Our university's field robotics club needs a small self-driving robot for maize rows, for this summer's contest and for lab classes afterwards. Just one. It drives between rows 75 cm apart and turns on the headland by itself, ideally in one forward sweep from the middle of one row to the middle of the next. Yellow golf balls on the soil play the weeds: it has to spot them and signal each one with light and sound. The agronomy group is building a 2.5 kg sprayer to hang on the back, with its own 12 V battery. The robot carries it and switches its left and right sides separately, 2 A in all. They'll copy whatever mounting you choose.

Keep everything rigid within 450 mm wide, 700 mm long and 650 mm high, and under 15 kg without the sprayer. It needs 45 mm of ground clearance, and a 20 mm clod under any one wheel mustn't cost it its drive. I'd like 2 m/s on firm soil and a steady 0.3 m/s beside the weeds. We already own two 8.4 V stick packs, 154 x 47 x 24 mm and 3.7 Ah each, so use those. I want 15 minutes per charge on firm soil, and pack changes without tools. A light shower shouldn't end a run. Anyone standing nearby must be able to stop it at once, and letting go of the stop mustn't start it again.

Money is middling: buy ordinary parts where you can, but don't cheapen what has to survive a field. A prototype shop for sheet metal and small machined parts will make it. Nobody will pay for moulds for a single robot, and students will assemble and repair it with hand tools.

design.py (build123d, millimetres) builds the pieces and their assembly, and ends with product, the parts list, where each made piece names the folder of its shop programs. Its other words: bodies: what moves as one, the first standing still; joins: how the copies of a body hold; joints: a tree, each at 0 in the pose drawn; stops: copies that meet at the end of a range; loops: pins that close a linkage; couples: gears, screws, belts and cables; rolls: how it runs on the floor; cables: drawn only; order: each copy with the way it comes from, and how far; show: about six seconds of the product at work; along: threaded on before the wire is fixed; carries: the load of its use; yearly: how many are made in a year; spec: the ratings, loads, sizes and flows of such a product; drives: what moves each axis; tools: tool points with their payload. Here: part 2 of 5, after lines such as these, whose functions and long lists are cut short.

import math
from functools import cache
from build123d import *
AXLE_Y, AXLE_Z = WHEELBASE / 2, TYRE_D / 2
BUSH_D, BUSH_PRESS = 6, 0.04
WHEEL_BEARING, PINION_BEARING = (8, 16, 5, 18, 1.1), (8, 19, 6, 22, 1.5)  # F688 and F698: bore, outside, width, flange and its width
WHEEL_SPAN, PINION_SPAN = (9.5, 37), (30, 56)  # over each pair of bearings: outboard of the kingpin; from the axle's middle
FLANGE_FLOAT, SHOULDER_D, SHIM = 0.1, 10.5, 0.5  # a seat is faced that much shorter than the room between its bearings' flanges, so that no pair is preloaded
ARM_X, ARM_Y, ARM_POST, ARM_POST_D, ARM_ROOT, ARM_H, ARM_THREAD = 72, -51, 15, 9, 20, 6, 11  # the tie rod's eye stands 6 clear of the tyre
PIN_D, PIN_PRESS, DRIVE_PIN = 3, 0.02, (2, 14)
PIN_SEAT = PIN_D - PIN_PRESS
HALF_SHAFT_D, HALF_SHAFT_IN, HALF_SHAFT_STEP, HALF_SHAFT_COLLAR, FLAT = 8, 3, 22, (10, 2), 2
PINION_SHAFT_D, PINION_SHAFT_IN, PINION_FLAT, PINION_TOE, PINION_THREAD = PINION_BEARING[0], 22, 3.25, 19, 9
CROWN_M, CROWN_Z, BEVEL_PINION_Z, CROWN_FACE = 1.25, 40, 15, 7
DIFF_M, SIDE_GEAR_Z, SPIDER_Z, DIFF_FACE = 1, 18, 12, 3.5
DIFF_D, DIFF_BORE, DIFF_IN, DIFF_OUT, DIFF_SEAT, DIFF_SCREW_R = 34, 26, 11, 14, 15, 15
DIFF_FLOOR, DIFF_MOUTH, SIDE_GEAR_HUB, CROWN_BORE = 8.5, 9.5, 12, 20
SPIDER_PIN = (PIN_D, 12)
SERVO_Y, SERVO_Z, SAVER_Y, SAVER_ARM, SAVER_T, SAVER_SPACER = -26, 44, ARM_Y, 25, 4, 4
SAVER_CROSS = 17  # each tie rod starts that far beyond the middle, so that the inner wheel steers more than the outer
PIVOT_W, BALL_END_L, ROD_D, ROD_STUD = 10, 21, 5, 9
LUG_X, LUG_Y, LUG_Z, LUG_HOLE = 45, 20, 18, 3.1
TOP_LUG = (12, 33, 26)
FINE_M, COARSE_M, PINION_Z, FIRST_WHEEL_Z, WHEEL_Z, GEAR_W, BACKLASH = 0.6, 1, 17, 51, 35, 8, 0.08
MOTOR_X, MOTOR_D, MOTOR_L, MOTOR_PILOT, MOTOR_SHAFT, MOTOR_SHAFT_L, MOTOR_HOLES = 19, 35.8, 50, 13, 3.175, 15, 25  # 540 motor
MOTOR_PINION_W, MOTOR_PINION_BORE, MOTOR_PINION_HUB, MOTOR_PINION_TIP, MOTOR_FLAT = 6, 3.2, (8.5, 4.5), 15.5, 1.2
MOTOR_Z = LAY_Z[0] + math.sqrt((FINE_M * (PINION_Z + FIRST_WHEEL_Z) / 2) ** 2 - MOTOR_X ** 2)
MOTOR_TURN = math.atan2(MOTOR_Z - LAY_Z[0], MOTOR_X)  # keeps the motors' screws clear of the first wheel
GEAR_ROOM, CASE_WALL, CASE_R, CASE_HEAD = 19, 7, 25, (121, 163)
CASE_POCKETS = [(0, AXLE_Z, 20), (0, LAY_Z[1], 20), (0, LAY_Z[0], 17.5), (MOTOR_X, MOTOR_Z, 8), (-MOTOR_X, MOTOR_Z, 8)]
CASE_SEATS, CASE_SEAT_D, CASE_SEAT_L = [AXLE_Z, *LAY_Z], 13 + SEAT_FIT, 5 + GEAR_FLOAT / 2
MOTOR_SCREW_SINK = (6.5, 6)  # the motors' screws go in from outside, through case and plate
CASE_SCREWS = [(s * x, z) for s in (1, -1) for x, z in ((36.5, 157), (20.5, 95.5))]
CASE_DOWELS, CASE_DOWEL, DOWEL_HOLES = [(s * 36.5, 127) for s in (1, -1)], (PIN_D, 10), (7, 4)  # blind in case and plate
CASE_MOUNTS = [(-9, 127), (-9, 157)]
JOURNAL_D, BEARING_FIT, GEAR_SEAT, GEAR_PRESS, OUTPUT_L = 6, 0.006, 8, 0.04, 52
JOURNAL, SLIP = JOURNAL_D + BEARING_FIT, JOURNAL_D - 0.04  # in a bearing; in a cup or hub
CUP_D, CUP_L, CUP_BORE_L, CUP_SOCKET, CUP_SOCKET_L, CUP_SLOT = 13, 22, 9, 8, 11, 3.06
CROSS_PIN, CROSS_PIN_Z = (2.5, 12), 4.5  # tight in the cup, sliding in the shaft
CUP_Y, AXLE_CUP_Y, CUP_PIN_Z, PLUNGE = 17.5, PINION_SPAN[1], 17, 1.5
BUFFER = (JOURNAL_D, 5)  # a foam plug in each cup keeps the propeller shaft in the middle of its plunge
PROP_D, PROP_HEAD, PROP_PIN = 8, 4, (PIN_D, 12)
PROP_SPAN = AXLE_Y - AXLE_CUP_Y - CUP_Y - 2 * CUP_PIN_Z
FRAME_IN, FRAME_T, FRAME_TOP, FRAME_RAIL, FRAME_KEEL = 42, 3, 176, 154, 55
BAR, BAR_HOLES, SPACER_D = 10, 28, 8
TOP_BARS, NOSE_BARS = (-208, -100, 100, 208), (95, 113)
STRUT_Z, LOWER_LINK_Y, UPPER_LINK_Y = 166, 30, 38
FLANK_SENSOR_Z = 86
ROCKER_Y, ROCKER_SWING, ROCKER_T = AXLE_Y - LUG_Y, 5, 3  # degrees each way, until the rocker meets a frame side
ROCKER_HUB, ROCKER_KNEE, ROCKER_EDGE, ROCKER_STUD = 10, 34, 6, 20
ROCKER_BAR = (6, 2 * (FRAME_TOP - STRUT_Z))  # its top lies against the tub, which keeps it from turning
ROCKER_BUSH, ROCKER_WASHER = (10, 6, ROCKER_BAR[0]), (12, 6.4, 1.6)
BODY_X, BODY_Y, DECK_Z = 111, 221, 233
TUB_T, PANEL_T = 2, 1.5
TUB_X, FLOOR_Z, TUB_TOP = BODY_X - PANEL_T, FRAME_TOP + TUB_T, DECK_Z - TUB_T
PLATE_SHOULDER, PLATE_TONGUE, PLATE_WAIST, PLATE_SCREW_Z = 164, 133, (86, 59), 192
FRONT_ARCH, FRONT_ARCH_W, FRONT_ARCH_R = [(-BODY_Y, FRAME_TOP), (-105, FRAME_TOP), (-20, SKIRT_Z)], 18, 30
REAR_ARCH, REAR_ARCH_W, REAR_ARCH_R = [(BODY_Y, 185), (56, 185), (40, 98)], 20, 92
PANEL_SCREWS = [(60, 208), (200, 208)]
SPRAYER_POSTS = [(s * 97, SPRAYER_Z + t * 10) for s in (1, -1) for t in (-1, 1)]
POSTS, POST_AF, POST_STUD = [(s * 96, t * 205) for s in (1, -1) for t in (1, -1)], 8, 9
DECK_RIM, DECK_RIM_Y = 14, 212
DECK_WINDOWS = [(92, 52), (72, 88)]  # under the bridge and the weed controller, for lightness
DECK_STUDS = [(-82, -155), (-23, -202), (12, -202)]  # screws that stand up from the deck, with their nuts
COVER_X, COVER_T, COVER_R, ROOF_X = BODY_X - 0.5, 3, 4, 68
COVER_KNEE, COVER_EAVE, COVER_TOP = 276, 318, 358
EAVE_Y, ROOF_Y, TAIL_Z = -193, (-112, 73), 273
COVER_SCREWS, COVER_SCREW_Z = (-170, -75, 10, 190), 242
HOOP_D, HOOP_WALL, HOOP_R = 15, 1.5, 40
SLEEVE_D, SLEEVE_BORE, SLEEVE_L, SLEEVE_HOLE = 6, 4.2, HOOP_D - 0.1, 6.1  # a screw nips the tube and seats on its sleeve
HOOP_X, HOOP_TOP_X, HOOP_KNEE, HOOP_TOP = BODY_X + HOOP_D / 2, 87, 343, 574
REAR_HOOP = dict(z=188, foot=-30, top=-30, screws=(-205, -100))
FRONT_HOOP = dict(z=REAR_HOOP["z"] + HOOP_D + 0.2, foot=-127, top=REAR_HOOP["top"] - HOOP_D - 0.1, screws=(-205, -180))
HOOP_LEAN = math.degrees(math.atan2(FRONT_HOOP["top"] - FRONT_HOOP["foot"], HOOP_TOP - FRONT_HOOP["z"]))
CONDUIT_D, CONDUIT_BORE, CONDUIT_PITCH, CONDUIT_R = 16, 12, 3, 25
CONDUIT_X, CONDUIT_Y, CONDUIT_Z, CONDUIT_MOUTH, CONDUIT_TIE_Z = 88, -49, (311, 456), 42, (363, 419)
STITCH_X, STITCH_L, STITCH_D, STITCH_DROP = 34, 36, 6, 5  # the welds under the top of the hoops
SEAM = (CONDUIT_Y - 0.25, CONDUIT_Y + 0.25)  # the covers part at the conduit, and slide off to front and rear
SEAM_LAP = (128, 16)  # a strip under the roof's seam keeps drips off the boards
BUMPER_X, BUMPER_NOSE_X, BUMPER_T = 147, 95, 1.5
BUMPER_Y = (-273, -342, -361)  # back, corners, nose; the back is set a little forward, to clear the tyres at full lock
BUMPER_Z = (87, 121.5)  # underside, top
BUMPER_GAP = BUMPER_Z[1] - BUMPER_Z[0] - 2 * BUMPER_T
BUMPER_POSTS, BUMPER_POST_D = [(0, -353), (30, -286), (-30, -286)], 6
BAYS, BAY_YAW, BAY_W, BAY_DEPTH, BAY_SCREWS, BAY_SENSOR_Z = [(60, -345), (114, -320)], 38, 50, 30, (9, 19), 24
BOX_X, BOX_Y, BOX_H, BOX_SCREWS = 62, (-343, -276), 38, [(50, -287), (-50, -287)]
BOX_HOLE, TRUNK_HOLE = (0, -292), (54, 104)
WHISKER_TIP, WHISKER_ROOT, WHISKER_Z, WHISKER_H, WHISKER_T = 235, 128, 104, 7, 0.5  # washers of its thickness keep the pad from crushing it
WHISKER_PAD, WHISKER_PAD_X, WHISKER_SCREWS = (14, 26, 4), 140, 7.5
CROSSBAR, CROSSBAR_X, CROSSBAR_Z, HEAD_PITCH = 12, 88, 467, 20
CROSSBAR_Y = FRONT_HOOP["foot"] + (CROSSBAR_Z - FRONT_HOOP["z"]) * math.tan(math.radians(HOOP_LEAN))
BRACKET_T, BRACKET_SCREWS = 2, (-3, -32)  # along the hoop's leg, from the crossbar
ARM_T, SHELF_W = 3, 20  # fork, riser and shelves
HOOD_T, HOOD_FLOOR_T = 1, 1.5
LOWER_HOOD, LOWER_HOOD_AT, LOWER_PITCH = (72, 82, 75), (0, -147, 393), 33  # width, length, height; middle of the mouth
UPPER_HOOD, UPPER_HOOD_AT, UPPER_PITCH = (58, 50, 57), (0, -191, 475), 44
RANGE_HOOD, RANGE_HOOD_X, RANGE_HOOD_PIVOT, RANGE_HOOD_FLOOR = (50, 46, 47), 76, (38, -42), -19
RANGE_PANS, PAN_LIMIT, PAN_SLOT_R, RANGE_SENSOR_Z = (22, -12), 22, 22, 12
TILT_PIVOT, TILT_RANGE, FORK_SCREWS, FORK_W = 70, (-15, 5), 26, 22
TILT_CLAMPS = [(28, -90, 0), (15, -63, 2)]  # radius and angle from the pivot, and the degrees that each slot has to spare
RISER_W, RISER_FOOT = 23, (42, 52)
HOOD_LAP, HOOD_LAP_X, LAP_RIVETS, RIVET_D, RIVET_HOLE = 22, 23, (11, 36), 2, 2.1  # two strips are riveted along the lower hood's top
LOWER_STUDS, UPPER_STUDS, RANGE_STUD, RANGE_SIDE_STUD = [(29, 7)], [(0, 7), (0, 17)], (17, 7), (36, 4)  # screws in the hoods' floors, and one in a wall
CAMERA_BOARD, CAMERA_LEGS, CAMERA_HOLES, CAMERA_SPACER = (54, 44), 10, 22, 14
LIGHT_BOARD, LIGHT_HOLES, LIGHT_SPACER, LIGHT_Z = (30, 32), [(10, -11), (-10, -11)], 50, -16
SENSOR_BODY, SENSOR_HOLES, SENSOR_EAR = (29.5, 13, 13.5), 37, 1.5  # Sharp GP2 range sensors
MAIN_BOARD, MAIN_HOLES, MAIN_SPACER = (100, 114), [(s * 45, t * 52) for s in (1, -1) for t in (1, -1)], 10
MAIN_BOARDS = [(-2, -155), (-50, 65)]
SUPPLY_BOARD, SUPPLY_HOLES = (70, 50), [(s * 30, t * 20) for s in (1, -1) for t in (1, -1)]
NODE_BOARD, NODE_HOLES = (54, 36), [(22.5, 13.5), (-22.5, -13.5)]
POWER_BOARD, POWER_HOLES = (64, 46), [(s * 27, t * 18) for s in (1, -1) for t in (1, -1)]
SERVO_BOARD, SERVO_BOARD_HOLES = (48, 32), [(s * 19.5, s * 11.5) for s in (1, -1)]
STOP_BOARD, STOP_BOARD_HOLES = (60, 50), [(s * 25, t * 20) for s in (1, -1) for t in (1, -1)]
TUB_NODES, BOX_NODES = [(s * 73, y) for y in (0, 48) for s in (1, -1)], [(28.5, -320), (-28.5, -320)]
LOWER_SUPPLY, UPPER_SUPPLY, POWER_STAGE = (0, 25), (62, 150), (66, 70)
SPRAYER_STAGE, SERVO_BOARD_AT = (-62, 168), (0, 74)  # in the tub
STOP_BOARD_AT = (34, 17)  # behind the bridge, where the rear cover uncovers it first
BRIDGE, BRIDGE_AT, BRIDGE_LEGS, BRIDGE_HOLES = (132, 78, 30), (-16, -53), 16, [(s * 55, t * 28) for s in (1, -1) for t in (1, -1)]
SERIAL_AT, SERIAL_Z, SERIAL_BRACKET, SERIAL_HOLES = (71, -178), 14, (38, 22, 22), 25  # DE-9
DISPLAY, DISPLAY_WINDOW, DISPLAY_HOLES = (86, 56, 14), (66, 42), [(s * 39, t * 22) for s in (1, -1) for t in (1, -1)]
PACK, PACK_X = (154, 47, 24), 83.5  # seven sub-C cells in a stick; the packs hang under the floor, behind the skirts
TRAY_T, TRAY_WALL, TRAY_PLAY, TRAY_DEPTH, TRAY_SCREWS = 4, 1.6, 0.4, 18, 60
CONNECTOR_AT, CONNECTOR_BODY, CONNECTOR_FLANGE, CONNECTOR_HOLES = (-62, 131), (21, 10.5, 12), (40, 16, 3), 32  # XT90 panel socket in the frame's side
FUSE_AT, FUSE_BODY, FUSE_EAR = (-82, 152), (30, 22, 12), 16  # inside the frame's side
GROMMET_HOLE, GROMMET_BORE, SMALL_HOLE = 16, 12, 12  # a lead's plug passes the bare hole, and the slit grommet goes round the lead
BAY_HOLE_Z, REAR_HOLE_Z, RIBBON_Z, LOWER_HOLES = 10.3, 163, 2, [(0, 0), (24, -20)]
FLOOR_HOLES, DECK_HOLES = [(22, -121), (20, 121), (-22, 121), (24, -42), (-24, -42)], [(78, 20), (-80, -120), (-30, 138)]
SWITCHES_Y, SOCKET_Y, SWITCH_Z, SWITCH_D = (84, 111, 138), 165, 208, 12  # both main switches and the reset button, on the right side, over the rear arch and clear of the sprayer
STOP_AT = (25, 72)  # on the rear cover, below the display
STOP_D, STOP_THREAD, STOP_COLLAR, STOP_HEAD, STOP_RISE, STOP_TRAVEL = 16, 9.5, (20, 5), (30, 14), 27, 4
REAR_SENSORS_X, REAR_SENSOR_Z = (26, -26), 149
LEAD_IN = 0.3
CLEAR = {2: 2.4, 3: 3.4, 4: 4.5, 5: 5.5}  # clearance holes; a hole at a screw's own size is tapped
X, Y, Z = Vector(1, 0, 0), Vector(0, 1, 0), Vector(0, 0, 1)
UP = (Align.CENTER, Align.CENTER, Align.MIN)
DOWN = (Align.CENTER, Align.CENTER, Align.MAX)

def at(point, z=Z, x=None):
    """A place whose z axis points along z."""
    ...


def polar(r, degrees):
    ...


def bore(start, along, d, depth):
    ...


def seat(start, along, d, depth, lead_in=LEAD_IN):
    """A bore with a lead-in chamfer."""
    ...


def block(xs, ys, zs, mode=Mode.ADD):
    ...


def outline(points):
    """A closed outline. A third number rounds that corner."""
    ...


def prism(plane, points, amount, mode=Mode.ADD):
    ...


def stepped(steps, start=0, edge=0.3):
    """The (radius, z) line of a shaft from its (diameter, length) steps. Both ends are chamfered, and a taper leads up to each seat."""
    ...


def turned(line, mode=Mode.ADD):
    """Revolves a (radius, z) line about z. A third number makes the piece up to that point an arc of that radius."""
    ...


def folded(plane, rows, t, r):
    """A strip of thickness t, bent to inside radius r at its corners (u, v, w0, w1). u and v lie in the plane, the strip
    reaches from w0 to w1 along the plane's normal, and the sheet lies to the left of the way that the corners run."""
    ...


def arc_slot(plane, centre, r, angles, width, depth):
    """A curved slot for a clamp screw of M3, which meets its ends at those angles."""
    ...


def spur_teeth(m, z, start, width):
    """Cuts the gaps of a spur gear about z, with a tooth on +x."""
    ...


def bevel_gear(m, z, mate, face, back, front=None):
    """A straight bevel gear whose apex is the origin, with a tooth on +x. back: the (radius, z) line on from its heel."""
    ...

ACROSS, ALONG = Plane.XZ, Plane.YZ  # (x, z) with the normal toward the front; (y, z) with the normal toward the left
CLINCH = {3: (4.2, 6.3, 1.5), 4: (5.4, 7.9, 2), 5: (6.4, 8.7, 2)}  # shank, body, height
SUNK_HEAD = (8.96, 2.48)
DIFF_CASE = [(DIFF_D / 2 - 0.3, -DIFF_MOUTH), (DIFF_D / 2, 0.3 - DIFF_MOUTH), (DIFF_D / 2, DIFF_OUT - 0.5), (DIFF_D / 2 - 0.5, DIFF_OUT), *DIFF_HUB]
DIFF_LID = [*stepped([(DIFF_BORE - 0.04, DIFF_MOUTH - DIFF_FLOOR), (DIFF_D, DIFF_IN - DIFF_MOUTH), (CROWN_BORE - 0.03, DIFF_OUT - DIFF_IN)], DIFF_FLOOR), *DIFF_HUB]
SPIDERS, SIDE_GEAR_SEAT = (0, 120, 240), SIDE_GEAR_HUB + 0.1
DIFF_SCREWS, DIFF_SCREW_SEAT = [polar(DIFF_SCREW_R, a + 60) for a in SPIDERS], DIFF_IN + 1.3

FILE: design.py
def side_gear_seat():
    seat((0, 0, DIFF_FLOOR), Z, SIDE_GEAR_SEAT, DIFF_IN - DIFF_FLOOR)
    seat((0, 0, DIFF_SEAT + 5), -Z, JOURNAL_D, DIFF_SEAT + 5)


def make_differential_case():
    with BuildPart() as case:
        turned(DIFF_CASE)
        bore((0, 0, -DIFF_MOUTH), Z, DIFF_BORE, DIFF_MOUTH + DIFF_FLOOR)
        side_gear_seat()
        for angle, screw in zip(SPIDERS, DIFF_SCREWS):
            bore((0, 0, 0), (*polar(1, angle), 0), PIN_SEAT, DIFF_D)
            bore((*screw, -DIFF_MOUTH), Z, 2, 6)
    return case.part


def make_differential_lid():
    with BuildPart() as lid:
        turned(DIFF_LID)
        side_gear_seat()
        for screw in DIFF_SCREWS:
            bore((*screw, DIFF_MOUTH), Z, CLEAR[2], DIFF_IN - DIFF_MOUTH)
    return lid.part


def make_crown_wheel():
    with BuildPart() as wheel:
        bevel_gear(CROWN_M, CROWN_Z, BEVEL_PINION_Z, CROWN_FACE, [(22, DIFF_OUT)], [(17.5, DIFF_IN), (17.5, 8.4)])
        bore((0, 0, 0), Z, CROWN_BORE, DIFF_OUT)
        for screw in DIFF_SCREWS:
            bore((*screw, DIFF_IN), Z, CLEAR[2], 3)
            bore((*screw, DIFF_SCREW_SEAT), Z, 4.2, 3)
    return wheel.part


def d_bore(d, flat, depth):
    with BuildSketch() as section:
        Circle(d / 2)
        with Locations((flat + 0.02 + d / 2, 0)):
            Rectangle(d, d, mode=Mode.SUBTRACT)
    extrude(section.sketch, depth, mode=Mode.SUBTRACT)
    with Locations((0, 0, depth)):  # the lead-in reaches the flat
        Cone(flat, d / 2 + LEAD_IN, d / 2 + LEAD_IN - flat, align=DOWN, mode=Mode.SUBTRACT)


PINION_BACK = PINION_SPAN[0] - SHIM
# The screw in its end clamps pinion, shim and the near bearing's inner ring against the shoulder; only the far ring is pressed on
PINION_SHAFT = stepped([(PINION_SHAFT_D - 0.04, PINION_BACK - PINION_SHAFT_IN), (PINION_SHAFT_D - 0.01, SHIM + PINION_BEARING[2]),
                        (SHOULDER_D, PINION_SPAN[1] - PINION_SPAN[0] - 2 * PINION_BEARING[2]), (PINION_SHAFT_D + BEARING_FIT, PINION_BEARING[2]),
                        (SLIP, CUP_BORE_L - 0.5)], PINION_SHAFT_IN)


def make_bevel_pinion():
    with BuildPart() as pinion:
        bevel_gear(CROWN_M, BEVEL_PINION_Z, CROWN_Z, CROWN_FACE, [(6.5, 27), (6.5, PINION_BACK)])
        d_bore(PINION_SHAFT_D, PINION_FLAT, PINION_BACK)
        turned([(SUNK_HEAD[0] / 2, 0), (SUNK_HEAD[0] / 2, PINION_TOE), (2, PINION_TOE + SUNK_HEAD[1])], Mode.SUBTRACT)  # countersink
    return pinion.part


def make_pinion_shaft():
    with BuildPart() as shaft:
        turned(PINION_SHAFT)
        block((PINION_FLAT, PINION_SHAFT_D), (-PINION_SHAFT_D, PINION_SHAFT_D), (0, PINION_BACK), Mode.SUBTRACT)
        bore((0, -JOURNAL_D, AXLE_CUP_Y + CROSS_PIN_Z), Y, CROSS_PIN[0] + PIN_PRESS, 2 * JOURNAL_D)
        bore((0, 0, PINION_SHAFT_IN), Z, 4, PINION_THREAD)
    return shaft.part


def make_side_gear():
    with BuildPart() as gear:
        bevel_gear(DIFF_M, SIDE_GEAR_Z, SPIDER_Z, DIFF_FACE, [(SIDE_GEAR_HUB / 2, DIFF_FLOOR), (SIDE_GEAR_HUB / 2, DIFF_IN - 0.05)])
        d_bore(JOURNAL_D, FLAT, DIFF_IN - 0.05)
    return gear.part


def make_spider_gear():
    with BuildPart() as gear:
        bevel_gear(DIFF_M, SPIDER_Z, SIDE_GEAR_Z, DIFF_FACE, [(3, 11.5), (3, 12.6)])
        bore((0, 0, 0), Z, SPIDER_PIN[0] + 0.05, DIFF_D)
    return gear.part


# ================================================================ gearbox
def blank(m, z, width):
    return stepped([(m * (z + 2), width)], 0, 0.2)


def spur_gear(m, z, width, hole):
    with BuildPart() as gear:
        turned(blank(m, z, width))
        seat((0, 0, 0), Z, hole, width)
        spur_teeth(m, z, 0, width)
    return gear.part


MOTOR_PINION = stepped([(FINE_M * (PINION_Z + 2), MOTOR_PINION_W), MOTOR_PINION_HUB], 0, 0.2)
PINION_SCREW_Z = MOTOR_PINION_W + MOTOR_PINION_HUB[1] / 2


def make_motor_pinion():
    """It passes the plate's pilot hole together with its motor."""
    with BuildPart() as gear:
        turned(MOTOR_PINION)
        seat((0, 0, 0), Z, MOTOR_PINION_BORE, MOTOR_PINION_W + MOTOR_PINION_HUB[1])
        spur_teeth(FINE_M, PINION_Z, 0, MOTOR_PINION_W)
        bore((0, 0, PINION_SCREW_Z), X, 3, MOTOR_PINION_HUB[0])
    return gear.part


def make_first_wheel():
    return spur_gear(FINE_M, FIRST_WHEEL_Z, GEAR_W, GEAR_SEAT)


def make_gear_wheel():
    return spur_gear(COARSE_M, WHEEL_Z, GEAR_W, GEAR_SEAT)


WHEEL_SEAT = (1, GEAR_ROOM / 2)  # knurled
LAY_TEETH = (0.5 - GEAR_ROOM / 2, GEAR_W + 0.5)
SEAT_STEPS = [(11, 1.5), (GEAR_SEAT + GEAR_PRESS, WHEEL_SEAT[1] - WHEEL_SEAT[0])]
LAY_SHAFT = stepped([(JOURNAL, 5), (8, 0.5), (COARSE_M * (PINION_Z + 2), LAY_TEETH[1]), *SEAT_STEPS, (JOURNAL, 5)], -GEAR_ROOM / 2 - 5)
OUTPUT_END = [(SLIP, (OUTPUT_L - GEAR_ROOM) / 2 - 5.5), (JOURNAL, 5.5)]
OUTPUT_SHAFT = stepped([*OUTPUT_END, (8, GEAR_ROOM / 2 - 0.5), *SEAT_STEPS, *reversed(OUTPUT_END)], -OUTPUT_L / 2)


def make_lay_shaft():
    with BuildPart() as shaft:
        turned(LAY_SHAFT)
        spur_teeth(COARSE_M, PINION_Z, *LAY_TEETH)
    return shaft.part


def make_output_shaft():
    with BuildPart() as shaft:
        turned(OUTPUT_SHAFT)
        for s in (1, -1):
            bore((-JOURNAL_D, 0, s * (CUP_Y + CROSS_PIN_Z)), X, CROSS_PIN[0] + PIN_PRESS, 2 * JOURNAL_D)
    return shaft.part


CUP = stepped([(8, 0.5), (CUP_D, CUP_L - 0.5)], 0, 0.2)
CUP_SLOT_Z = CUP_PIN_Z - PIN_D / 2 - PLUNGE


def make_drive_cup():
    with BuildPart() as cup:
        turned(CUP)
        seat((0, 0, 0), Z, JOURNAL_D, CUP_L)
        seat((0, 0, CUP_L), -Z, CUP_SOCKET, CUP_SOCKET_L)
        bore((-CUP_D, 0, CROSS_PIN_Z), X, CROSS_PIN[0] - PIN_PRESS, 2 * CUP_D)
        block((-CUP_SLOT / 2, CUP_SLOT / 2), (-CUP_D, CUP_D), (CUP_SLOT_Z, CUP_L), Mode.SUBTRACT)
    return cup.part


def make_cup_buffer():
    with BuildPart() as buffer:
        Cylinder(BUFFER[0] / 2, BUFFER[1], align=UP)
    return buffer.part


PROP_LAND = 0.8  # each way from the pin: so short that the shaft can tilt in its cups
PROP_END = [(2.8, PROP_HEAD), (PROP_D / 2 - 0.04, PROP_LAND), (PROP_D / 2 - 0.04, -PROP_LAND), (3, -4), (3, -10), (PROP_D / 2, -12)]  # head and neck
PROP_SHAFT = [(r, -PROP_SPAN / 2 - z) for r, z in PROP_END] + [(r, PROP_SPAN / 2 + z) for r, z in reversed(PROP_END)]


def make_propeller_shaft():
    with BuildPart() as shaft:
        turned(PROP_SHAFT)
        for s in (1, -1):
            bore((0, -PROP_D, s * PROP_SPAN / 2), Y, PIN_SEAT, 2 * PROP_D)
    return shaft.part


def case_outline():
    """The gearbox seen from the front, with the heights that it has in the robot."""
    half = [(CASE_R, AXLE_Z - CASE_R, 20), (CASE_R, CASE_HEAD[0], 7), (FRAME_IN, CASE_HEAD[0], 3), (FRAME_IN, CASE_HEAD[1], 3)]
    return outline(half + [(-x, *rest) for x, *rest in reversed(half)])


MOTOR_SCREWS = [(s * (MOTOR_X - r * math.sin(MOTOR_TURN)), MOTOR_Z + r * math.cos(MOTOR_TURN)) for s in (1, -1) for r in (MOTOR_HOLES / 2, -MOTOR_HOLES / 2)]


def bearing_seats(face, along):
    for z in CASE_SEATS:  # 686 bearings; the relief clears the inner ring
        seat((0, z, face), along, CASE_SEAT_D, CASE_SEAT_L)
        bore((0, z, face), along, 11, CASE_WALL if z == AXLE_Z else 5.5)


def make_gear_case():
    with BuildPart() as case:
        extrude(case_outline(), -GEAR_ROOM - CASE_WALL)
        for x, z, r in CASE_POCKETS:
            bore((x, z, 0), -Z, 2 * r, GEAR_ROOM)
        bearing_seats(-GEAR_ROOM, -Z)
        for place in MOTOR_SCREWS:
            bore((*place, 0), -Z, CLEAR[3], GEAR_ROOM + CASE_WALL)
            bore((*place, -GEAR_ROOM - CASE_WALL), Z, *MOTOR_SCREW_SINK)
        for place in CASE_SCREWS:
            bore((*place, 0), -Z, 3, 10)
        for place in CASE_DOWELS:
            bore((*place, 0), -Z, PIN_SEAT, DOWEL_HOLES[0])
        for y, z in CASE_MOUNTS:
            for s in (1, -1):
                bore((s * FRAME_IN, z, y - GEAR_ROOM / 2), -s * X, 3, 9)
    return case.part


def make_motor_plate():
    with BuildPart() as plate:
        extrude(case_outline(), CASE_WALL)
        bearing_seats(0, Z)
        for places, d in (([(s * MOTOR_X, MOTOR_Z) for s in (1, -1)], MOTOR_PILOT + 0.1), (MOTOR_SCREWS + CASE_SCREWS, CLEAR[3])):
            for place in places:
                bore((*place, 0), Z, d, CASE_WALL)
        for place in CASE_DOWELS:
            bore((*place, 0), Z, PIN_D + 0.02, DOWEL_HOLES[1])
    return plate.part


# ================================================================ frame and links
BAR_ENDS = [*((y, FRAME_TOP - BAR / 2) for y in TOP_BARS), *((BUMPER_Y[0] + BAR / 2, z) for z in NOSE_BARS)]
LINK_ENDS = [(s * y, z) for s in (-1, 1) for y, z in ((LOWER_LINK_Y, AXLE_Z - LUG_Z), (AXLE_Y - LUG_Y, STRUT_Z))]
SPACER_ENDS, ROCKER_END = LINK_ENDS[:-1], LINK_ENDS[-1]
UPPER_ENDS = [(s * UPPER_LINK_Y, AXLE_Z + TOP_LUG[2]) for s in (-1, 1)]


def make_frame_side():
    nose, end = BUMPER_Y[0], BODY_Y - 2
    keel = [(120, FRAME_RAIL, 20), (52, 100, 20), (40, FRAME_KEEL, 7)]
    with BuildPart() as side:
        prism(ALONG, [(end, FRAME_TOP, 2), (-end, FRAME_TOP, 2), (-end, PLATE_TONGUE - 1, 2), (-240, PLATE_TONGUE - 1, 10), (nose, 120, 2), (nose, 88, 2),
                      (-257, 88, 4), (-246, 119, 8), (-203, 119, 6), (-194, FRAME_RAIL, 8), *((-y, *rest) for y, *rest in keel), *reversed(keel), (end, FRAME_RAIL, 6)], FRAME_T)
        prism(ALONG, [(104, 160, 3), (24, 160, 5), (24, 121, 5), (55, 121, 5)], FRAME_T, Mode.SUBTRACT)
        with Locations(at((0, *CONNECTOR_AT), X, Y)):
            Box(CONNECTOR_BODY[0] + 0.6, CONNECTOR_BODY[1] + 0.6, FRAME_T, align=UP, mode=Mode.SUBTRACT)
        for s in (1, -1):
            bore((0, s * SENSOR_HOLES / 2, FLANK_SENSOR_Z), X, 3, FRAME_T)
            bore((0, CONNECTOR_AT[0] + s * CONNECTOR_HOLES / 2, CONNECTOR_AT[1]), X, 3, FRAME_T)
        bore((0, FUSE_AT[0], FUSE_AT[1] + FUSE_EAR), X, 3, FRAME_T)
        for place in BAR_ENDS + LINK_ENDS + UPPER_ENDS + CASE_MOUNTS:
            bore((0, *place), X, CLEAR[3], FRAME_T)
    return side.part


def make_cross_bar():
    with BuildPart() as bar:
        Box(2 * FRAME_IN, BAR, BAR)
        bore((0, 0, -BAR / 2), Z, CLEAR[3], BAR)
        for s in (1, -1):
            bore((s * FRAME_IN, 0, 0), -s * X, 3, 8)
            bore((s * BAR_HOLES, 0, -BAR / 2), Z, 4, BAR)
    return bar.part


LONG_SPACER, SHORT_SPACER = 2 * FRAME_IN, 2 * (FRAME_IN - PIVOT_W)


def make_frame_spacer():
    return tapped_spacer(SPACER_D, LONG_SPACER)


def make_link_spacer():
    return tapped_spacer(SPACER_D, SHORT_SPACER)


# Each rod's two ends in the axle's frame: (middle of the ball, axis of its screw)
LINK_X, TIE_Z = LUG_X + PIVOT_W / 2, SERVO_Z - SAVER_ARM

RODS = {
    "Lower link": [(((s * LINK_X, LUG_Y, -LUG_Z), s * X), ((s * LINK_X, AXLE_Y - LOWER_LINK_Y, -LUG_Z), s * X)) for s in (1, -1)],
    "Strut": [(((s * LINK_X, LUG_Y, LUG_Z), s * X), ((s * LINK_X, LUG_Y, STRUT_Z - AXLE_Z), s * X)) for s in (1, -1)],
    "Upper link": [(((s * (TOP_LUG[0] + PIVOT_W / 2), *TOP_LUG[1:]), s * X), ((s * (FRAME_IN - PIVOT_W / 2), AXLE_Y - UPPER_LINK_Y, TOP_LUG[2]), s * X)) for s in (1, -1)],
    "Tie rod": [(((-s * SAVER_CROSS, SAVER_Y + s * (SAVER_SPACER + (SAVER_T + PIVOT_W) / 2), TIE_Z), s * Y),
                 ((s * ARM_X, ARM_Y, ARM_POST + PIVOT_W / 2), Z)) for s in (1, -1)],
}
# A rear strut is two ball ends on one stud, and its upper ball lies between the rocker's plates
REAR_STRUTS = [(foot, ((*foot[0][:2], LUG_Z + 2 * BALL_END_L), Y)) for foot, _ in RODS["Strut"]]
ROCKER_DROP = STRUT_Z - AXLE_Z - LUG_Z - 2 * BALL_END_L
ROCKER_HOLES = [(0, 0), (-LINK_X, -ROCKER_DROP), (LINK_X, -ROCKER_DROP)]
ROCKER_SLEEVE = stepped([(ROCKER_BUSH[1] - 0.04, PIVOT_W)], -PIVOT_W / 2)


def rod_line(name):
    (a, _), (b, _) = RODS[name][0]
    length, stud = round((Vector(b) - Vector(a)).length - 2 * BALL_END_L, 2), [(3, ROD_STUD - 1.2), (2.3, 1.2)]
    return stepped([*stud, (ROD_D, length), *reversed(stud)], -length / 2 - ROD_STUD, 0.4)


def threaded_rod(name):
    with BuildPart() as part:
        turned(rod_line(name))
    return part.part


def make_lower_link():
    return threaded_rod("Lower link")


def make_strut():
    return threaded_rod("Strut")


def make_upper_link():
    return threaded_rod("Upper link")


def make_tie_rod():
    return threaded_rod("Tie rod")


def rocker_land(x):
    """A point of the edge that lies flat under a frame side at the end of the rocker's swing."""
    swing = math.radians(ROCKER_SWING)
    return x, (FRAME_RAIL - STRUT_Z) / math.cos(swing) - x * math.tan(swing)


def make_rocker_plate():
    """Its origin is on the pivot."""
    end, foot = LINK_X + ROCKER_EDGE, -ROCKER_DROP - ROCKER_EDGE
    arm = [(*rocker_land(ROCKER_KNEE), 6), (*rocker_land(end), 3), (end, foot, 5), (FRAME_IN, foot, 10)]
    with BuildPart() as plate:
        prism(Plane.XY, [(0, ROCKER_HUB, 8), *arm, (0, -ROCKER_HUB, 15), *((-x, *rest) for x, *rest in reversed(arm))], ROCKER_T)
        for place in ROCKER_HOLES:
            bore((*place, 0), Z, LUG_HOLE, ROCKER_T)
    return plate.part


def make_rocker_bar():
    width, height = ROCKER_BAR
    with BuildPart() as bar:
        Box(2 * FRAME_IN, height, width)
        seat((0, 0, width / 2), -Z, ROCKER_BUSH[0] - BUSH_PRESS, width)
        for s in (1, -1):
            bore((s * FRAME_IN, 0, 0), -s * X, 3, 8)
    return bar.part


def make_rocker_sleeve():
    """It is clamped between the plates, and turns in the bar's bush."""
    with BuildPart() as sleeve:
        turned(ROCKER_SLEEVE)
        bore((0, 0, -PIVOT_W / 2), Z, LUG_HOLE, PIVOT_W)
    return sleeve.part


def make_rocker_stud():  # threaded rod M3
    with BuildPart() as stud:
        turned(stepped([(3, ROCKER_STUD)], -ROCKER_STUD))
    return stud.part


# ================================================================ body
PANEL_HOLES = [*((y, hoop["z"]) for hoop in (FRONT_HOOP, REAR_HOOP) for y in hoop["screws"]), *PANEL_SCREWS]
TUB_SCREWS = [(s * BAR_HOLES, y) for y in TOP_BARS for s in (1, -1)]
TRAY_HOLES = [(s * PACK_X, t * TRAY_SCREWS) for s in (1, -1) for t in (1, -1)]
NUT_HOLE = CLINCH[3][0]  # for M3 clinch nuts and standoffs


def holes_of(boards, holes):
    return [(x + u, y + v) for x, y in boards for u, v in holes]


TUB_BOARD_HOLES = [*holes_of(TUB_NODES, NODE_HOLES), *holes_of([LOWER_SUPPLY], SUPPLY_HOLES), *holes_of([SPRAYER_STAGE], POWER_HOLES),
                   *holes_of([SERVO_BOARD_AT], SERVO_BOARD_HOLES)]
DECK_BOARD_HOLES = [*holes_of([UPPER_SUPPLY], SUPPLY_HOLES), *holes_of([POWER_STAGE], POWER_HOLES), *holes_of([STOP_BOARD_AT], STOP_BOARD_HOLES)]
BOX_BOARD_HOLES = holes_of(BOX_NODES, NODE_HOLES)
SERIAL_FEET = [(SERIAL_AT[0] + s * 12, SERIAL_AT[1] + 16) for s in (1, -1)]


def make_tub():
    x, y = TUB_X - 2 * TUB_T - 1, BODY_Y - 2 * TUB_T - 1  # the walls end short of the corners, which stay open
    with BuildPart() as tub:
        folded(ACROSS, [(u, v, -y, y) for u, v in ((-TUB_X, TUB_TOP), (-TUB_X, FRAME_TOP), (TUB_X, FRAME_TOP), (TUB_X, TUB_TOP))], TUB_T, TUB_T)
        folded(ALONG, [(u, v, -x, x) for u, v in ((-BODY_Y, TUB_TOP), (-BODY_Y, FRAME_TOP), (BODY_Y, FRAME_TOP), (BODY_Y, TUB_TOP))], TUB_T, TUB_T)
        for places, d in ((TUB_SCREWS + POSTS, CLEAR[4]), (FLOOR_HOLES, GROMMET_HOLE), (TUB_BOARD_HOLES + TRAY_HOLES, NUT_HOLE)):
            for place in places:
                bore((*place, FLOOR_Z), -Z, d, TUB_T)
        for y, z in PANEL_HOLES:
            bore((-TUB_X, y, z), X, CLINCH[4][0], 2 * TUB_X)
        bore((0, -BODY_Y, PLATE_SCREW_Z), Y, CLINCH[5][0], TUB_T)
        for x, z in SPRAYER_POSTS:
            bore((x, BODY_Y, z), -Y, CLINCH[4][0], TUB_T)
        for y in (*SWITCHES_Y, SOCKET_Y):
            bore((-TUB_X, y, SWITCH_Z), X, SWITCH_D + 0.2, TUB_T)
    return tub.part


def make_side_panel():
    with BuildPart() as panel:
        front, rear = FRONT_ARCH, REAR_ARCH
        prism(ALONG, [front[0], (*front[1], FRONT_ARCH_R), front[2], (rear[2][0] - 20, rear[2][1]), rear[2], (*rear[1], REAR_ARCH_R), rear[0],
                      (BODY_Y, DECK_Z), (-BODY_Y, DECK_Z)], PANEL_T)
        for y, z in PANEL_HOLES:
            bore((0, y, z), X, CLEAR[4], PANEL_T)
    return panel.part


def make_switch_panel():
    """The right side panel. The sprayer's socket holds in the tub's wall alone, and its nut lies in the larger hole."""
    with BuildPart() as panel:
        add(make_side_panel())
        for y in SWITCHES_Y:
            bore((0, y, SWITCH_Z), X, SWITCH_D + 0.2, PANEL_T)
        bore((0, SOCKET_Y, SWITCH_Z), X, 18, PANEL_T)
    return panel.part


def make_front_arch():
    with BuildPart() as arch:
        folded(ALONG, [(y, z, 0, FRONT_ARCH_W) for y, z in FRONT_ARCH], PANEL_T, FRONT_ARCH_R)
    return arch.part


def make_rear_arch():
    with BuildPart() as arch:
        folded(ALONG, [(y, z, 0, REAR_ARCH_W) for y, z in reversed(REAR_ARCH)], PANEL_T, REAR_ARCH_R)
    return arch.part


def end_plate(shoulder):
    half = [(BODY_X, DECK_Z), (BODY_X, shoulder), (PLATE_WAIST[0], shoulder, 18), (PLATE_WAIST[1], PLATE_TONGUE, 36)]
    prism(ACROSS, half + [(-x, *rest) for x, *rest in reversed(half)], PANEL_T)


def make_front_plate():
    with BuildPart() as plate:
        end_plate(PLATE_SHOULDER)
        bore((0, 0, PLATE_SCREW_Z), -Y, CLEAR[5], PANEL_T)
    return plate.part


def make_rear_plate():
    with BuildPart() as plate:
        end_plate(FRAME_TOP)  # its shoulders end with the tub, to clear the tyres of the rocking axle
        for x, z in SPRAYER_POSTS:
            bore((x, 0, z), -Y, CLEAR[4], PANEL_T)
        for x in REAR_SENSORS_X:
            for s in (1, -1):
                bore((x + s * SENSOR_HOLES / 2, 0, REAR_SENSOR_Z), -Y, CLEAR[3], PANEL_T)
        bore((0, 0, REAR_HOLE_Z), -Y, SMALL_HOLE, PANEL_T)  # for the sensors' leads
    return plate.part


DECK_POST = stepped([(4, POST_STUD - 1.5), (3, 1.5), (POST_AF * 1.2, TUB_TOP - FLOOR_Z)], -POST_STUD, 0.5)


def make_deck_post():
    with BuildPart() as post:
        turned(DECK_POST)
        with BuildSketch(Plane.XY.offset(-POST_STUD)):
            RegularPolygon(POST_AF / 2, 6, major_radius=False)
        extrude(amount=POST_STUD + TUB_TOP - FLOOR_Z, mode=Mode.INTERSECT)
        bore((0, 0, TUB_TOP - FLOOR_Z), -Z, 4, 9)
    return post.part


DECK_X, DECK_NUTS = COVER_X - COVER_T, holes_of(MAIN_BOARDS, MAIN_HOLES) + SERIAL_FEET
COVER_HOLES = [(y, COVER_SCREW_Z) for y in COVER_SCREWS]


def make_deck():
    x, top = DECK_X, DECK_Z + DECK_RIM
    with BuildPart() as deck:
        folded(ACROSS, [(u, v, -DECK_RIM_Y, DECK_RIM_Y) for u, v in ((-x, top), (-x, TUB_TOP), (x, TUB_TOP), (x, top))], TUB_T, TUB_T)
        block((5 - x, x - 5), (-BODY_Y, BODY_Y), (TUB_TOP, DECK_Z))
        for places, d in ((POSTS, CLEAR[4]), (DECK_HOLES, GROMMET_HOLE), (DECK_NUTS + DECK_BOARD_HOLES, NUT_HOLE), (holes_of([BRIDGE_AT], BRIDGE_HOLES) + DECK_STUDS, CLEAR[3])):
            for place in places:
                bore((*place, DECK_Z), -Z, d, TUB_T)
        for place in COVER_HOLES:
            bore((-x, *place), X, NUT_HOLE, 2 * x)
        with BuildSketch(Plane.XY.offset(TUB_TOP)):
            for place, size in zip((BRIDGE_AT, MAIN_BOARDS[1]), DECK_WINDOWS):
                with Locations(place):
                    RectangleRounded(*size, 8)
        extrude(amount=TUB_T, mode=Mode.SUBTRACT)
    return deck.part


REAR_SLOPE = Vector(0, BODY_Y - ROOF_Y[1], TAIL_Z - COVER_TOP).normalized()


def on_slope(z):
    return ROOF_Y[1] + (z - COVER_TOP) * REAR_SLOPE.Y / REAR_SLOPE.Z, z


DISPLAY_PLACE = at((0, *on_slope((COVER_TOP + COVER_EAVE) / 2)), X.cross(REAR_SLOPE), X)
STOP_PLACE = DISPLAY_PLACE * Pos(STOP_AT)
COVER_FRONT, COVER_TAIL = [(-BODY_Y, DECK_Z), (-BODY_Y, COVER_KNEE)], [(BODY_Y, TAIL_Z), (BODY_Y, DECK_Z)]
WALL_TOP = COVER_EAVE - 4.5  # just under the bend


def cover_roof(corners):
    """Each corner is (y, z, half the width). The slanted seams are vees, filled with cement."""
    folded(ALONG, [(y, z, -x, x) for y, z, x in reversed(corners)], COVER_T, COVER_R)


def make_front_cover_roof():
    with BuildPart() as roof:
        cover_roof([*((*p, DECK_X) for p in COVER_FRONT), (EAVE_Y, COVER_EAVE, DECK_X - 1.5), *((y, COVER_TOP, ROOF_X - 1) for y in (ROOF_Y[0], SEAM[0]))])
    return roof.part


def make_rear_cover_roof():
    with BuildPart() as roof:
        cover_roof([*((y, COVER_TOP, ROOF_X - 1) for y in (SEAM[1], ROOF_Y[1])), (*on_slope(COVER_EAVE), DECK_X - 1.5),
                    *((*p, DECK_X) for p in (on_slope(COVER_EAVE - 2), *COVER_TAIL))])
        with Locations(DISPLAY_PLACE):
            Box(*DISPLAY_WINDOW, COVER_T, align=DOWN, mode=Mode.SUBTRACT)
            with Locations(*DISPLAY_HOLES):
                Cylinder(CLEAR[3] / 2, COVER_T, align=DOWN, mode=Mode.SUBTRACT)
        with Locations(STOP_PLACE):
            Cylinder(STOP_D / 2 + 0.1, COVER_T, align=DOWN, mode=Mode.SUBTRACT)
    return roof.part


def make_seam_lap():
    with BuildPart() as lap:
        Box(*SEAM_LAP, COVER_T, align=UP)
    return lap.part


def cover_side(eave, roof, wall, holes):
    """A left side: an upright wall, and the facet that is bent in from it. eave and roof are the spans of y that the facet has there."""
    eave, roof = ((-span[1], -span[0]) for span in (eave, roof))
    with BuildPart() as side:
        folded(ACROSS, [(COVER_X, COVER_EAVE - 10, *eave), (COVER_X, COVER_EAVE, *eave), (ROOF_X + 1, COVER_TOP - 1, *roof)], COVER_T, COVER_R)
        prism(ALONG.offset(DECK_X), wall, COVER_T)
        for place in holes:
            bore((COVER_X, *place), -X, CLEAR[3], COVER_T)
    return side.part


def front_side():
    wall = [*COVER_FRONT, (EAVE_Y - 3, WALL_TOP), (SEAM[0], WALL_TOP), (SEAM[0], DECK_Z)]
    return cover_side((EAVE_Y + 1.5, SEAM[0]), (ROOF_Y[0] + 1.5, SEAM[0]), wall, COVER_HOLES[:2])


def rear_side():
    wall = [(SEAM[1], DECK_Z), (SEAM[1], WALL_TOP), on_slope(WALL_TOP), (*COVER_TAIL[0], COVER_R + COVER_T), COVER_TAIL[1]]
    return cover_side((SEAM[1], on_slope(COVER_EAVE)[0] - 1.5), (SEAM[1], ROOF_Y[1] - 1.5), wall, COVER_HOLES[2:])


def notched(side):
    """With its half of the conduit's hole."""
    slope = Vector(ROOF_X + 1 - COVER_X, 0, COVER_TOP - 1 - COVER_EAVE).normalized()
    middle = Vector(COVER_X, CONDUIT_Y, COVER_EAVE) + slope * ((CONDUIT_X + 1 - COVER_X) / slope.X)
    with BuildPart() as part:
        add(side)
        with BuildSketch(Plane(middle, slope, Y.cross(slope))):
            SlotOverall(CONDUIT_D + 10, CONDUIT_D + 0.6)
        extrude(amount=-COVER_T, mode=Mode.SUBTRACT)
    return part.part


def mirrored(left):
    with BuildPart() as right:
        add(mirror(left, Plane.YZ, mode=Mode.PRIVATE))
    return right.part


def make_front_cover_left():
    return notched(front_side())


def make_front_cover_right():
    return mirrored(front_side())


def make_rear_cover_left():
    return notched(rear_side())


def make_rear_cover_right():
    return mirrored(rear_side())


def leg_point(hoop, z):
    """The middle of a hoop's left leg at that height."""
    x = HOOP_X - (HOOP_X - HOOP_TOP_X) * max(z - HOOP_KNEE, 0) / (HOOP_TOP - HOOP_KNEE)
    return Vector(x, hoop["foot"] + (hoop["top"] - hoop["foot"]) * (z - hoop["z"]) / (HOOP_TOP - hoop["z"]), z)


def hoop_corners(hoop):
    left = [Vector(HOOP_X, -BODY_Y, hoop["z"]), *(leg_point(hoop, z) for z in (hoop["z"], HOOP_KNEE, HOOP_TOP))]
    return left + [Vector(-p.X, p.Y, p.Z) for p in reversed(left)]


def hoop_tube(hoop):
    corners = hoop_corners(hoop)
    with BuildLine(mode=Mode.PRIVATE) as path:
        FilletPolyline(*corners, radius=HOOP_R)
    with BuildSketch(Plane(corners[0], z_dir=Y)) as section:
        Circle(HOOP_D / 2)
        Circle(HOOP_D / 2 - HOOP_WALL, mode=Mode.SUBTRACT)
    sweep(section.sketch, path.wire())
    for y in hoop["screws"]:
        bore((-HOOP_X - HOOP_D, y, hoop["z"]), X, SLEEVE_HOLE, 2 * (HOOP_X + HOOP_D))


LEG = Pos(0, CROSSBAR_Y, CROSSBAR_Z) * Rot(-HOOP_LEAN, 0, 0)  # z runs up the front hoop
LEG_SCREWS = [(leg_point(FRONT_HOOP, CROSSBAR_Z + h * math.cos(math.radians(HOOP_LEAN))).X, h) for h in BRACKET_SCREWS]
LEG_SCREW_PLACES = [LEG * at((s * x, 0, h), -Y) for s in (1, -1) for x, h in LEG_SCREWS]


def make_front_hoop():
    with BuildPart() as hoop:
        hoop_tube(FRONT_HOOP)
        with Locations(*LEG_SCREW_PLACES):
            Cylinder(CLEAR[3] / 2, 2 * HOOP_D, mode=Mode.SUBTRACT)
    return hoop.part


def make_rear_hoop():
    with BuildPart() as hoop:
        hoop_tube(REAR_HOOP)
    return hoop.part


SLEEVE = stepped([(SLEEVE_D, SLEEVE_L)], 0, 0.1)


def make_hoop_sleeve():
    with BuildPart() as sleeve:
        turned(SLEEVE)
        bore((0, 0, 0), Z, SLEEVE_BORE, SLEEVE_L)
    return sleeve.part


def make_conduit():
    def corrugated(length):
        r, p = CONDUIT_D / 2, CONDUIT_PITCH
        with BuildPart() as hose:
            turned([(r - dr, k * p + dz) for k in range(round(length / p)) for dr, dz in ((1.2, 0), (0, 0.6), (0, 1.8), (1.2, 2.4))] + [(r - 1.2, length)])
            bore((0, 0, 0), Z, CONDUIT_BORE, length)
        return hose.part

    (low, high), x = CONDUIT_Z, CONDUIT_X - CONDUIT_R
    with BuildPart() as conduit:
        add(Pos(CONDUIT_X, 0, low) * corrugated(high - CONDUIT_R - low))
        with BuildSketch(Plane((CONDUIT_X, 0, high - CONDUIT_R))):  # the bend is drawn without its corrugations
            Circle(CONDUIT_D / 2)
            Circle(CONDUIT_BORE / 2, mode=Mode.SUBTRACT)
        revolve(axis=Axis((x, 0, high - CONDUIT_R), -Y), revolution_arc=90)
        add(at((x, 0, high), -X) * corrugated(x - CONDUIT_MOUTH))
    return conduit.part


def make_hoop_weld():
    """A stitch in the groove under the two tubes; its origin lies midway between their axes."""
    r, ripples = STITCH_D / 2, STITCH_L // 3
    with BuildPart() as weld:
        with BuildPart(mode=Mode.PRIVATE) as bead:
            turned([(1, 0), *((r - dr, 3 * k + dz) for k in range(ripples) for dr, dz in ((0, 1.5), (0.3, 2.6))), (1, STITCH_L)])
        add(at((-STITCH_L / 2, 0, -STITCH_DROP), X) * bead.part)
        for s in (1, -1):
            bore((-STITCH_L, s * (REAR_HOOP["top"] - FRONT_HOOP["top"]) / 2, 0), X, HOOP_D, 2 * STITCH_L)
    return weld.part


TIE_WAYS = [leg_point(REAR_HOOP, z) - Vector(CONDUIT_X, CONDUIT_Y, z) for z in CONDUIT_TIE_Z]


def conduit_tie(tie_way):
    span, w = tie_way.length - 0.2, CONDUIT_D
    with BuildPart() as tie:
        with BuildSketch():
            with Locations((span / 2, 0)):
                SlotCenterToCenter(span, w + 2)
                SlotCenterToCenter(span, w, mode=Mode.SUBTRACT)
        extrude(amount=1.25, both=True)
        block((span / 2 - 2, span / 2 + 2), (-w / 2 - 4, -w / 2 - 0.5), (-2, 2))
    return tie.part


def round_tie(d):
    with BuildPart() as tie:
        Cylinder(d / 2 + 1, 2.5)
        Cylinder(d / 2, 2.5, mode=Mode.SUBTRACT)
        block((-2, 2), (d / 2 + 0.5, d / 2 + 4), (-2, 2))
    return tie.part


# ================================================================ bumper
BUMPER_FLOOR, BUMPER_CEILING = BUMPER_Z[0] + BUMPER_T, BUMPER_Z[1] - BUMPER_T
BAY_PLACES = [Pos(s * x, y, BUMPER_FLOOR) * Rot(0, 0, s * BAY_YAW) for s in (1, -1) for x, y in BAYS]
BAY_FEET = [bay * Pos(0, y) for bay in BAY_PLACES for y in BAY_SCREWS]
NOSE_SCREWS = [(s * BAR_HOLES, z) for z in NOSE_BARS for s in (1, -1)]
PAD_SCREWS = [(s * WHISKER_PAD_X, WHISKER_Z + t * WHISKER_SCREWS) for s in (1, -1) for t in (1, -1)]


def bumper_plan(back):
    half = [(BUMPER_X, back), (BUMPER_X, BUMPER_Y[1], 2), (BUMPER_NOSE_X, BUMPER_Y[2], 30)]
    return half + [(-x, *rest) for x, *rest in reversed(half)]


def make_bumper_top():
    with BuildPart() as top:
        prism(Plane.XY.offset(BUMPER_CEILING), bumper_plan(BUMPER_Y[0]), BUMPER_T)
        for places, d in ((BUMPER_POSTS[1:] + BOX_SCREWS, CLEAR[3]), (BOX_BOARD_HOLES, NUT_HOLE), ([BOX_HOLE], GROMMET_HOLE)):
            for place in places:
                bore((*place, BUMPER_CEILING), Z, d, BUMPER_T)
    return top.part


def make_bumper_floor():
    back, low = BUMPER_Y[0], BUMPER_Z[0]
    with BuildPart() as floor:
        folded(ALONG, [(y, z, -BUMPER_X, BUMPER_X) for y, z in ((back - 10, low), (back, low), (back, BUMPER_CEILING))], BUMPER_T, BUMPER_T)
        prism(Plane.XY.offset(low), bumper_plan(back - 10), BUMPER_T)
        for place in BUMPER_POSTS:
            bore((*place, low), Z, CLEAR[3], BUMPER_T)
        for place in BAY_FEET:
            bore(place.position, -Z, CLEAR[3], BUMPER_T)
        for places, d in ((NOSE_SCREWS, CLEAR[4]), ([(0, z) for z in NOSE_BARS], CLEAR[3]), (PAD_SCREWS, NUT_HOLE), ([TRUNK_HOLE], SMALL_HOLE)):
            for x, z in places:
                bore((x, back, z), -Y, d, BUMPER_T)
    return floor.part


def make_sensor_bay():
    x, t = BAY_W / 2, BUMPER_T
    with BuildPart() as bay:
        folded(ACROSS, [(u, v, 2 * t + 1 - BAY_DEPTH, 0) for u, v in ((-x, BUMPER_GAP), (-x, 0), (x, 0), (x, BUMPER_GAP))], t, t)
        folded(ALONG, [(u, v, 2 * t + 1 - x, x - 2 * t - 1) for u, v in ((0, 0), (BAY_DEPTH, 0), (BAY_DEPTH, BUMPER_GAP))], t, t)
        block((-x, x), (BAY_DEPTH - t, BAY_DEPTH), (BAY_SENSOR_Z - 7, BUMPER_GAP))
        for y in BAY_SCREWS:
            bore((0, y, 0), Z, NUT_HOLE, t)
        bore((0, BAY_DEPTH, BAY_HOLE_Z), -Y, SMALL_HOLE, t)
        for s in (1, -1):
            bore((s * SENSOR_HOLES / 2, BAY_DEPTH, BAY_SENSOR_Z), -Y, NUT_HOLE, t)
    return bay.part


def spacer_line(d, length):
    return stepped([(d, length)])


def tapped_spacer(d, length):
    with BuildPart() as spacer:
        turned(spacer_line(d, length))
        bore((0, 0, 0), Z, 3, 9)
        bore((0, 0, length), -Z, 3, 9)
    return spacer.part


def make_bumper_post():
    return tapped_spacer(BUMPER_POST_D, BUMPER_GAP)


def make_box_post():
    return tapped_spacer(BUMPER_POST_D, BOX_H - COVER_T)


def make_box_front():
    with BuildPart() as wall:
        Box(2 * BOX_X, BOX_H - COVER_T, COVER_T, align=(Align.CENTER, Align.MIN, Align.CENTER))
    return wall.part


def make_box_end():
    with BuildPart() as wall:
        Box(BOX_Y[1] - BOX_Y[0] - 2 * COVER_T, BOX_H - COVER_T, COVER_T, align=(Align.CENTER, Align.MIN, Align.CENTER))
    return wall.part


def make_box_lid():
    with BuildPart() as lid:
        block((-BOX_X, BOX_X), BOX_Y, (0, COVER_T))
        for place in BOX_SCREWS:
            bore((*place, 0), Z, CLEAR[3], COVER_T)
    return lid.part


def make_whisker_pad():
    with BuildPart() as pad:
        Box(*WHISKER_PAD, align=UP)
        for s in (1, -1):
            bore((0, s * WHISKER_SCREWS, 0), Z, 3.6, WHISKER_PAD[2])
    return pad.part


def make_whisker():
    with BuildPart() as whisker:
        block((WHISKER_ROOT, WHISKER_TIP), (-WHISKER_T / 2, WHISKER_T / 2), (-WHISKER_H / 2, WHISKER_H / 2))
    return whisker.part


# ================================================================ sensor head
# A hood's origin is the middle of its mouth; it looks toward -y.
HEAD = Pos(0, CROSSBAR_Y, CROSSBAR_Z) * Rot(HEAD_PITCH, 0, 0)
LOWER = Pos(LOWER_HOOD_AT) * Rot(LOWER_PITCH, 0, 0)
UPPER = Pos(UPPER_HOOD_AT) * Rot(UPPER_PITCH, 0, 0)
PAN_PIVOTS = [HEAD * Pos(s * RANGE_HOOD_X, RANGE_HOOD_PIVOT[1], RANGE_HOOD_FLOOR) for s in (1, -1)]
RANGE_HOODS = [pivot * Rot(0, 0, pan) * Pos(0, -RANGE_HOOD_PIVOT[0], RANGE_HOOD[2] / 2) for pivot, pan in zip(PAN_PIVOTS, RANGE_PANS)]
TILT_HOLES = [(TILT_PIVOT, 0), *((TILT_PIVOT + y, z) for y, z in (polar(r, angle) for r, angle, _ in TILT_CLAMPS))]
UPPER_BACK = LOWER.inverse() * UPPER * Pos(0, UPPER_HOOD[1], 0)
RISER_SCREWS, RISER_SCREW_Z = (6.5, -6.5), -17
LAP_HOLES = [(s * HOOD_LAP_X, y) for s in (1, -1) for y in LAP_RIVETS]


def hood(size):
    x, length, z = size[0] / 2, size[1], size[2] / 2
    folded(ACROSS, [(u, v, -length, 0) for u, v in ((x, -z), (x, z), (-x, z), (-x, -z))], HOOD_T, HOOD_T)


def hood_floor(size, back_w, studs):
    """The floor is welded in between the hood's walls, and its back is bent up to carry the sensor."""
    x, length, z = size[0] / 2 - HOOD_T, size[1], size[2] / 2
    folded(ALONG, [(u, v, -back_w / 2, back_w / 2) for u, v in ((0, -z), (length, -z), (length, z - 3))], HOOD_FLOOR_T, HOOD_FLOOR_T)
    block((-x, x), (0, length - 2 * HOOD_FLOOR_T - 1), (-z, HOOD_FLOOR_T - z))
    for place in studs:
        bore((*place, -z), Z, CLEAR[3], HOOD_FLOOR_T)


def make_lower_hood():
    with BuildPart() as part:
        hood(LOWER_HOOD)
        for y, z in TILT_HOLES:
            bore((-LOWER_HOOD[0] / 2, y, z), X, NUT_HOLE, LOWER_HOOD[0])
        for y in RISER_FOOT:
            bore((0, y, LOWER_HOOD[2] / 2), -Z, NUT_HOLE, HOOD_T)
        for place in LAP_HOLES:
            bore((*place, LOWER_HOOD[2] / 2), -Z, RIVET_HOLE, HOOD_T)
    return part.part


def make_hood_lap():
    with BuildPart() as lap:
        Box(HOOD_LAP, LOWER_HOOD[1], HOOD_T, align=(Align.CENTER, Align.MIN, Align.MIN))
        for y in LAP_RIVETS:
            bore((0, y, 0), Z, RIVET_HOLE, HOOD_T)
    return lap.part

def make_lower_hood_floor():
    with BuildPart() as floor:
        hood_floor(LOWER_HOOD, LOWER_HOOD[0] - 2 * HOOD_T, LOWER_STUDS)
        holes = [(s * CAMERA_HOLES, 0, CLEAR[3]) for s in (1, -1)] + [(x, LIGHT_Z + z, CLEAR[3]) for x, z in LIGHT_HOLES]
        for x, z, d in [*holes, *((*place, SMALL_HOLE) for place in LOWER_HOLES)]:
            bore((x, LOWER_HOOD[1], z), -Y, d, HOOD_FLOOR_T)
    return floor.part


def make_upper_hood():
    with BuildPart() as part:
        hood(UPPER_HOOD)
    return part.part


def make_upper_hood_floor():
    with BuildPart() as floor:
        hood_floor(UPPER_HOOD, UPPER_HOOD[0] - 2 * HOOD_T, UPPER_STUDS)
        holes = [(s * CAMERA_HOLES, 0, CLEAR[3]) for s in (1, -1)] + [(x, RISER_SCREW_Z, NUT_HOLE) for x in RISER_SCREWS]
        for x, z, d in [*holes, (0, RIBBON_Z, GROMMET_HOLE)]:
            bore((x, UPPER_HOOD[1], z), -Y, d, HOOD_FLOOR_T)
    return floor.part


def make_camera_riser():
    top, z = (UPPER_BACK * Pos(0, 0, -9)).position, LOWER_HOOD[2] / 2
    heel = top.Y + (top.Z - z) * math.tan(math.radians(UPPER_PITCH - LOWER_PITCH)) + ARM_T / math.cos(math.radians(UPPER_PITCH - LOWER_PITCH))
    tip = (UPPER_BACK * Pos(0, ARM_T, -9)).position
    with BuildPart() as riser:
        folded(ALONG, [(u, v, -RISER_W / 2, RISER_W / 2) for u, v in ((RISER_FOOT[0] - 7, z), (heel, z), (tip.Y, tip.Z))], ARM_T, ARM_T)
        for y in RISER_FOOT:
            bore((0, y, z), Z, CLEAR[3], ARM_T)
        with Locations(*[UPPER_BACK * at((x, 0, RISER_SCREW_Z), Y) for x in RISER_SCREWS]):
            Cylinder(CLEAR[3] / 2, ARM_T, align=UP, mode=Mode.SUBTRACT)
    return riser.part


def make_camera_fork():
    pivot, x, z = (HEAD.inverse() * LOWER * Pos(0, TILT_PIVOT, 0)).position, LOWER_HOOD[0] / 2 + ARM_T, -CROSSBAR / 2
    slot, low = LOWER_PITCH - HEAD_PITCH, TILT_CLAMPS[0][0] + 6
    with BuildPart() as fork:
        folded(ACROSS, [(u, v, -FORK_W / 2, FORK_W / 2) for u, v in ((x, z - 14), (x, z), (-x, z), (-x, z - 14))], ARM_T, ARM_T)
        for side in (ALONG.offset(x - ARM_T), ALONG.offset(-x)):
            prism(side, [(FORK_W / 2, z - 12), (-FORK_W / 2, z - 12), (pivot.Y - 7, pivot.Z + 7, 5), (pivot.Y - 7, pivot.Z - low, 5),
                         (pivot.Y + 15, pivot.Z - low, 5), (FORK_W / 2, z - 20)], ARM_T)
            for r, angle, spare in TILT_CLAMPS:
                arc_slot(side, (pivot.Y, pivot.Z), r, (slot + angle + TILT_RANGE[0] - spare, slot + angle + TILT_RANGE[1] + spare), CLEAR[3], ARM_T)
        bore((-x, pivot.Y, pivot.Z), X, 3.2, 2 * x)
        for s in (1, -1):
            bore((s * FORK_SCREWS, 0, z), -Z, CLEAR[4], ARM_T)
    return fork.part


def make_range_hood():
    with BuildPart() as part:
        hood(RANGE_HOOD)
        bore((-RANGE_HOOD[0] / 2, *RANGE_SIDE_STUD), X, CLEAR[3], HOOD_T)
    return part.part


def make_range_hood_floor():
    x, length, z = RANGE_HOOD[0] / 2 - HOOD_T, RANGE_HOOD[1], RANGE_HOOD[2] / 2
    with BuildPart() as floor:
        hood_floor(RANGE_HOOD, 8, [RANGE_STUD])
        block((-x, x), (length - HOOD_FLOOR_T, length), (RANGE_SENSOR_Z - 6, z - 3))
        for s in (1, -1):
            bore((s * SENSOR_HOLES / 2, length, RANGE_SENSOR_Z), -Y, NUT_HOLE, HOOD_FLOOR_T)
        for y in (RANGE_HOOD_PIVOT[0] - PAN_SLOT_R, RANGE_HOOD_PIVOT[0]):
            bore((0, y, -z), Z, NUT_HOLE, HOOD_FLOOR_T)
    return floor.part
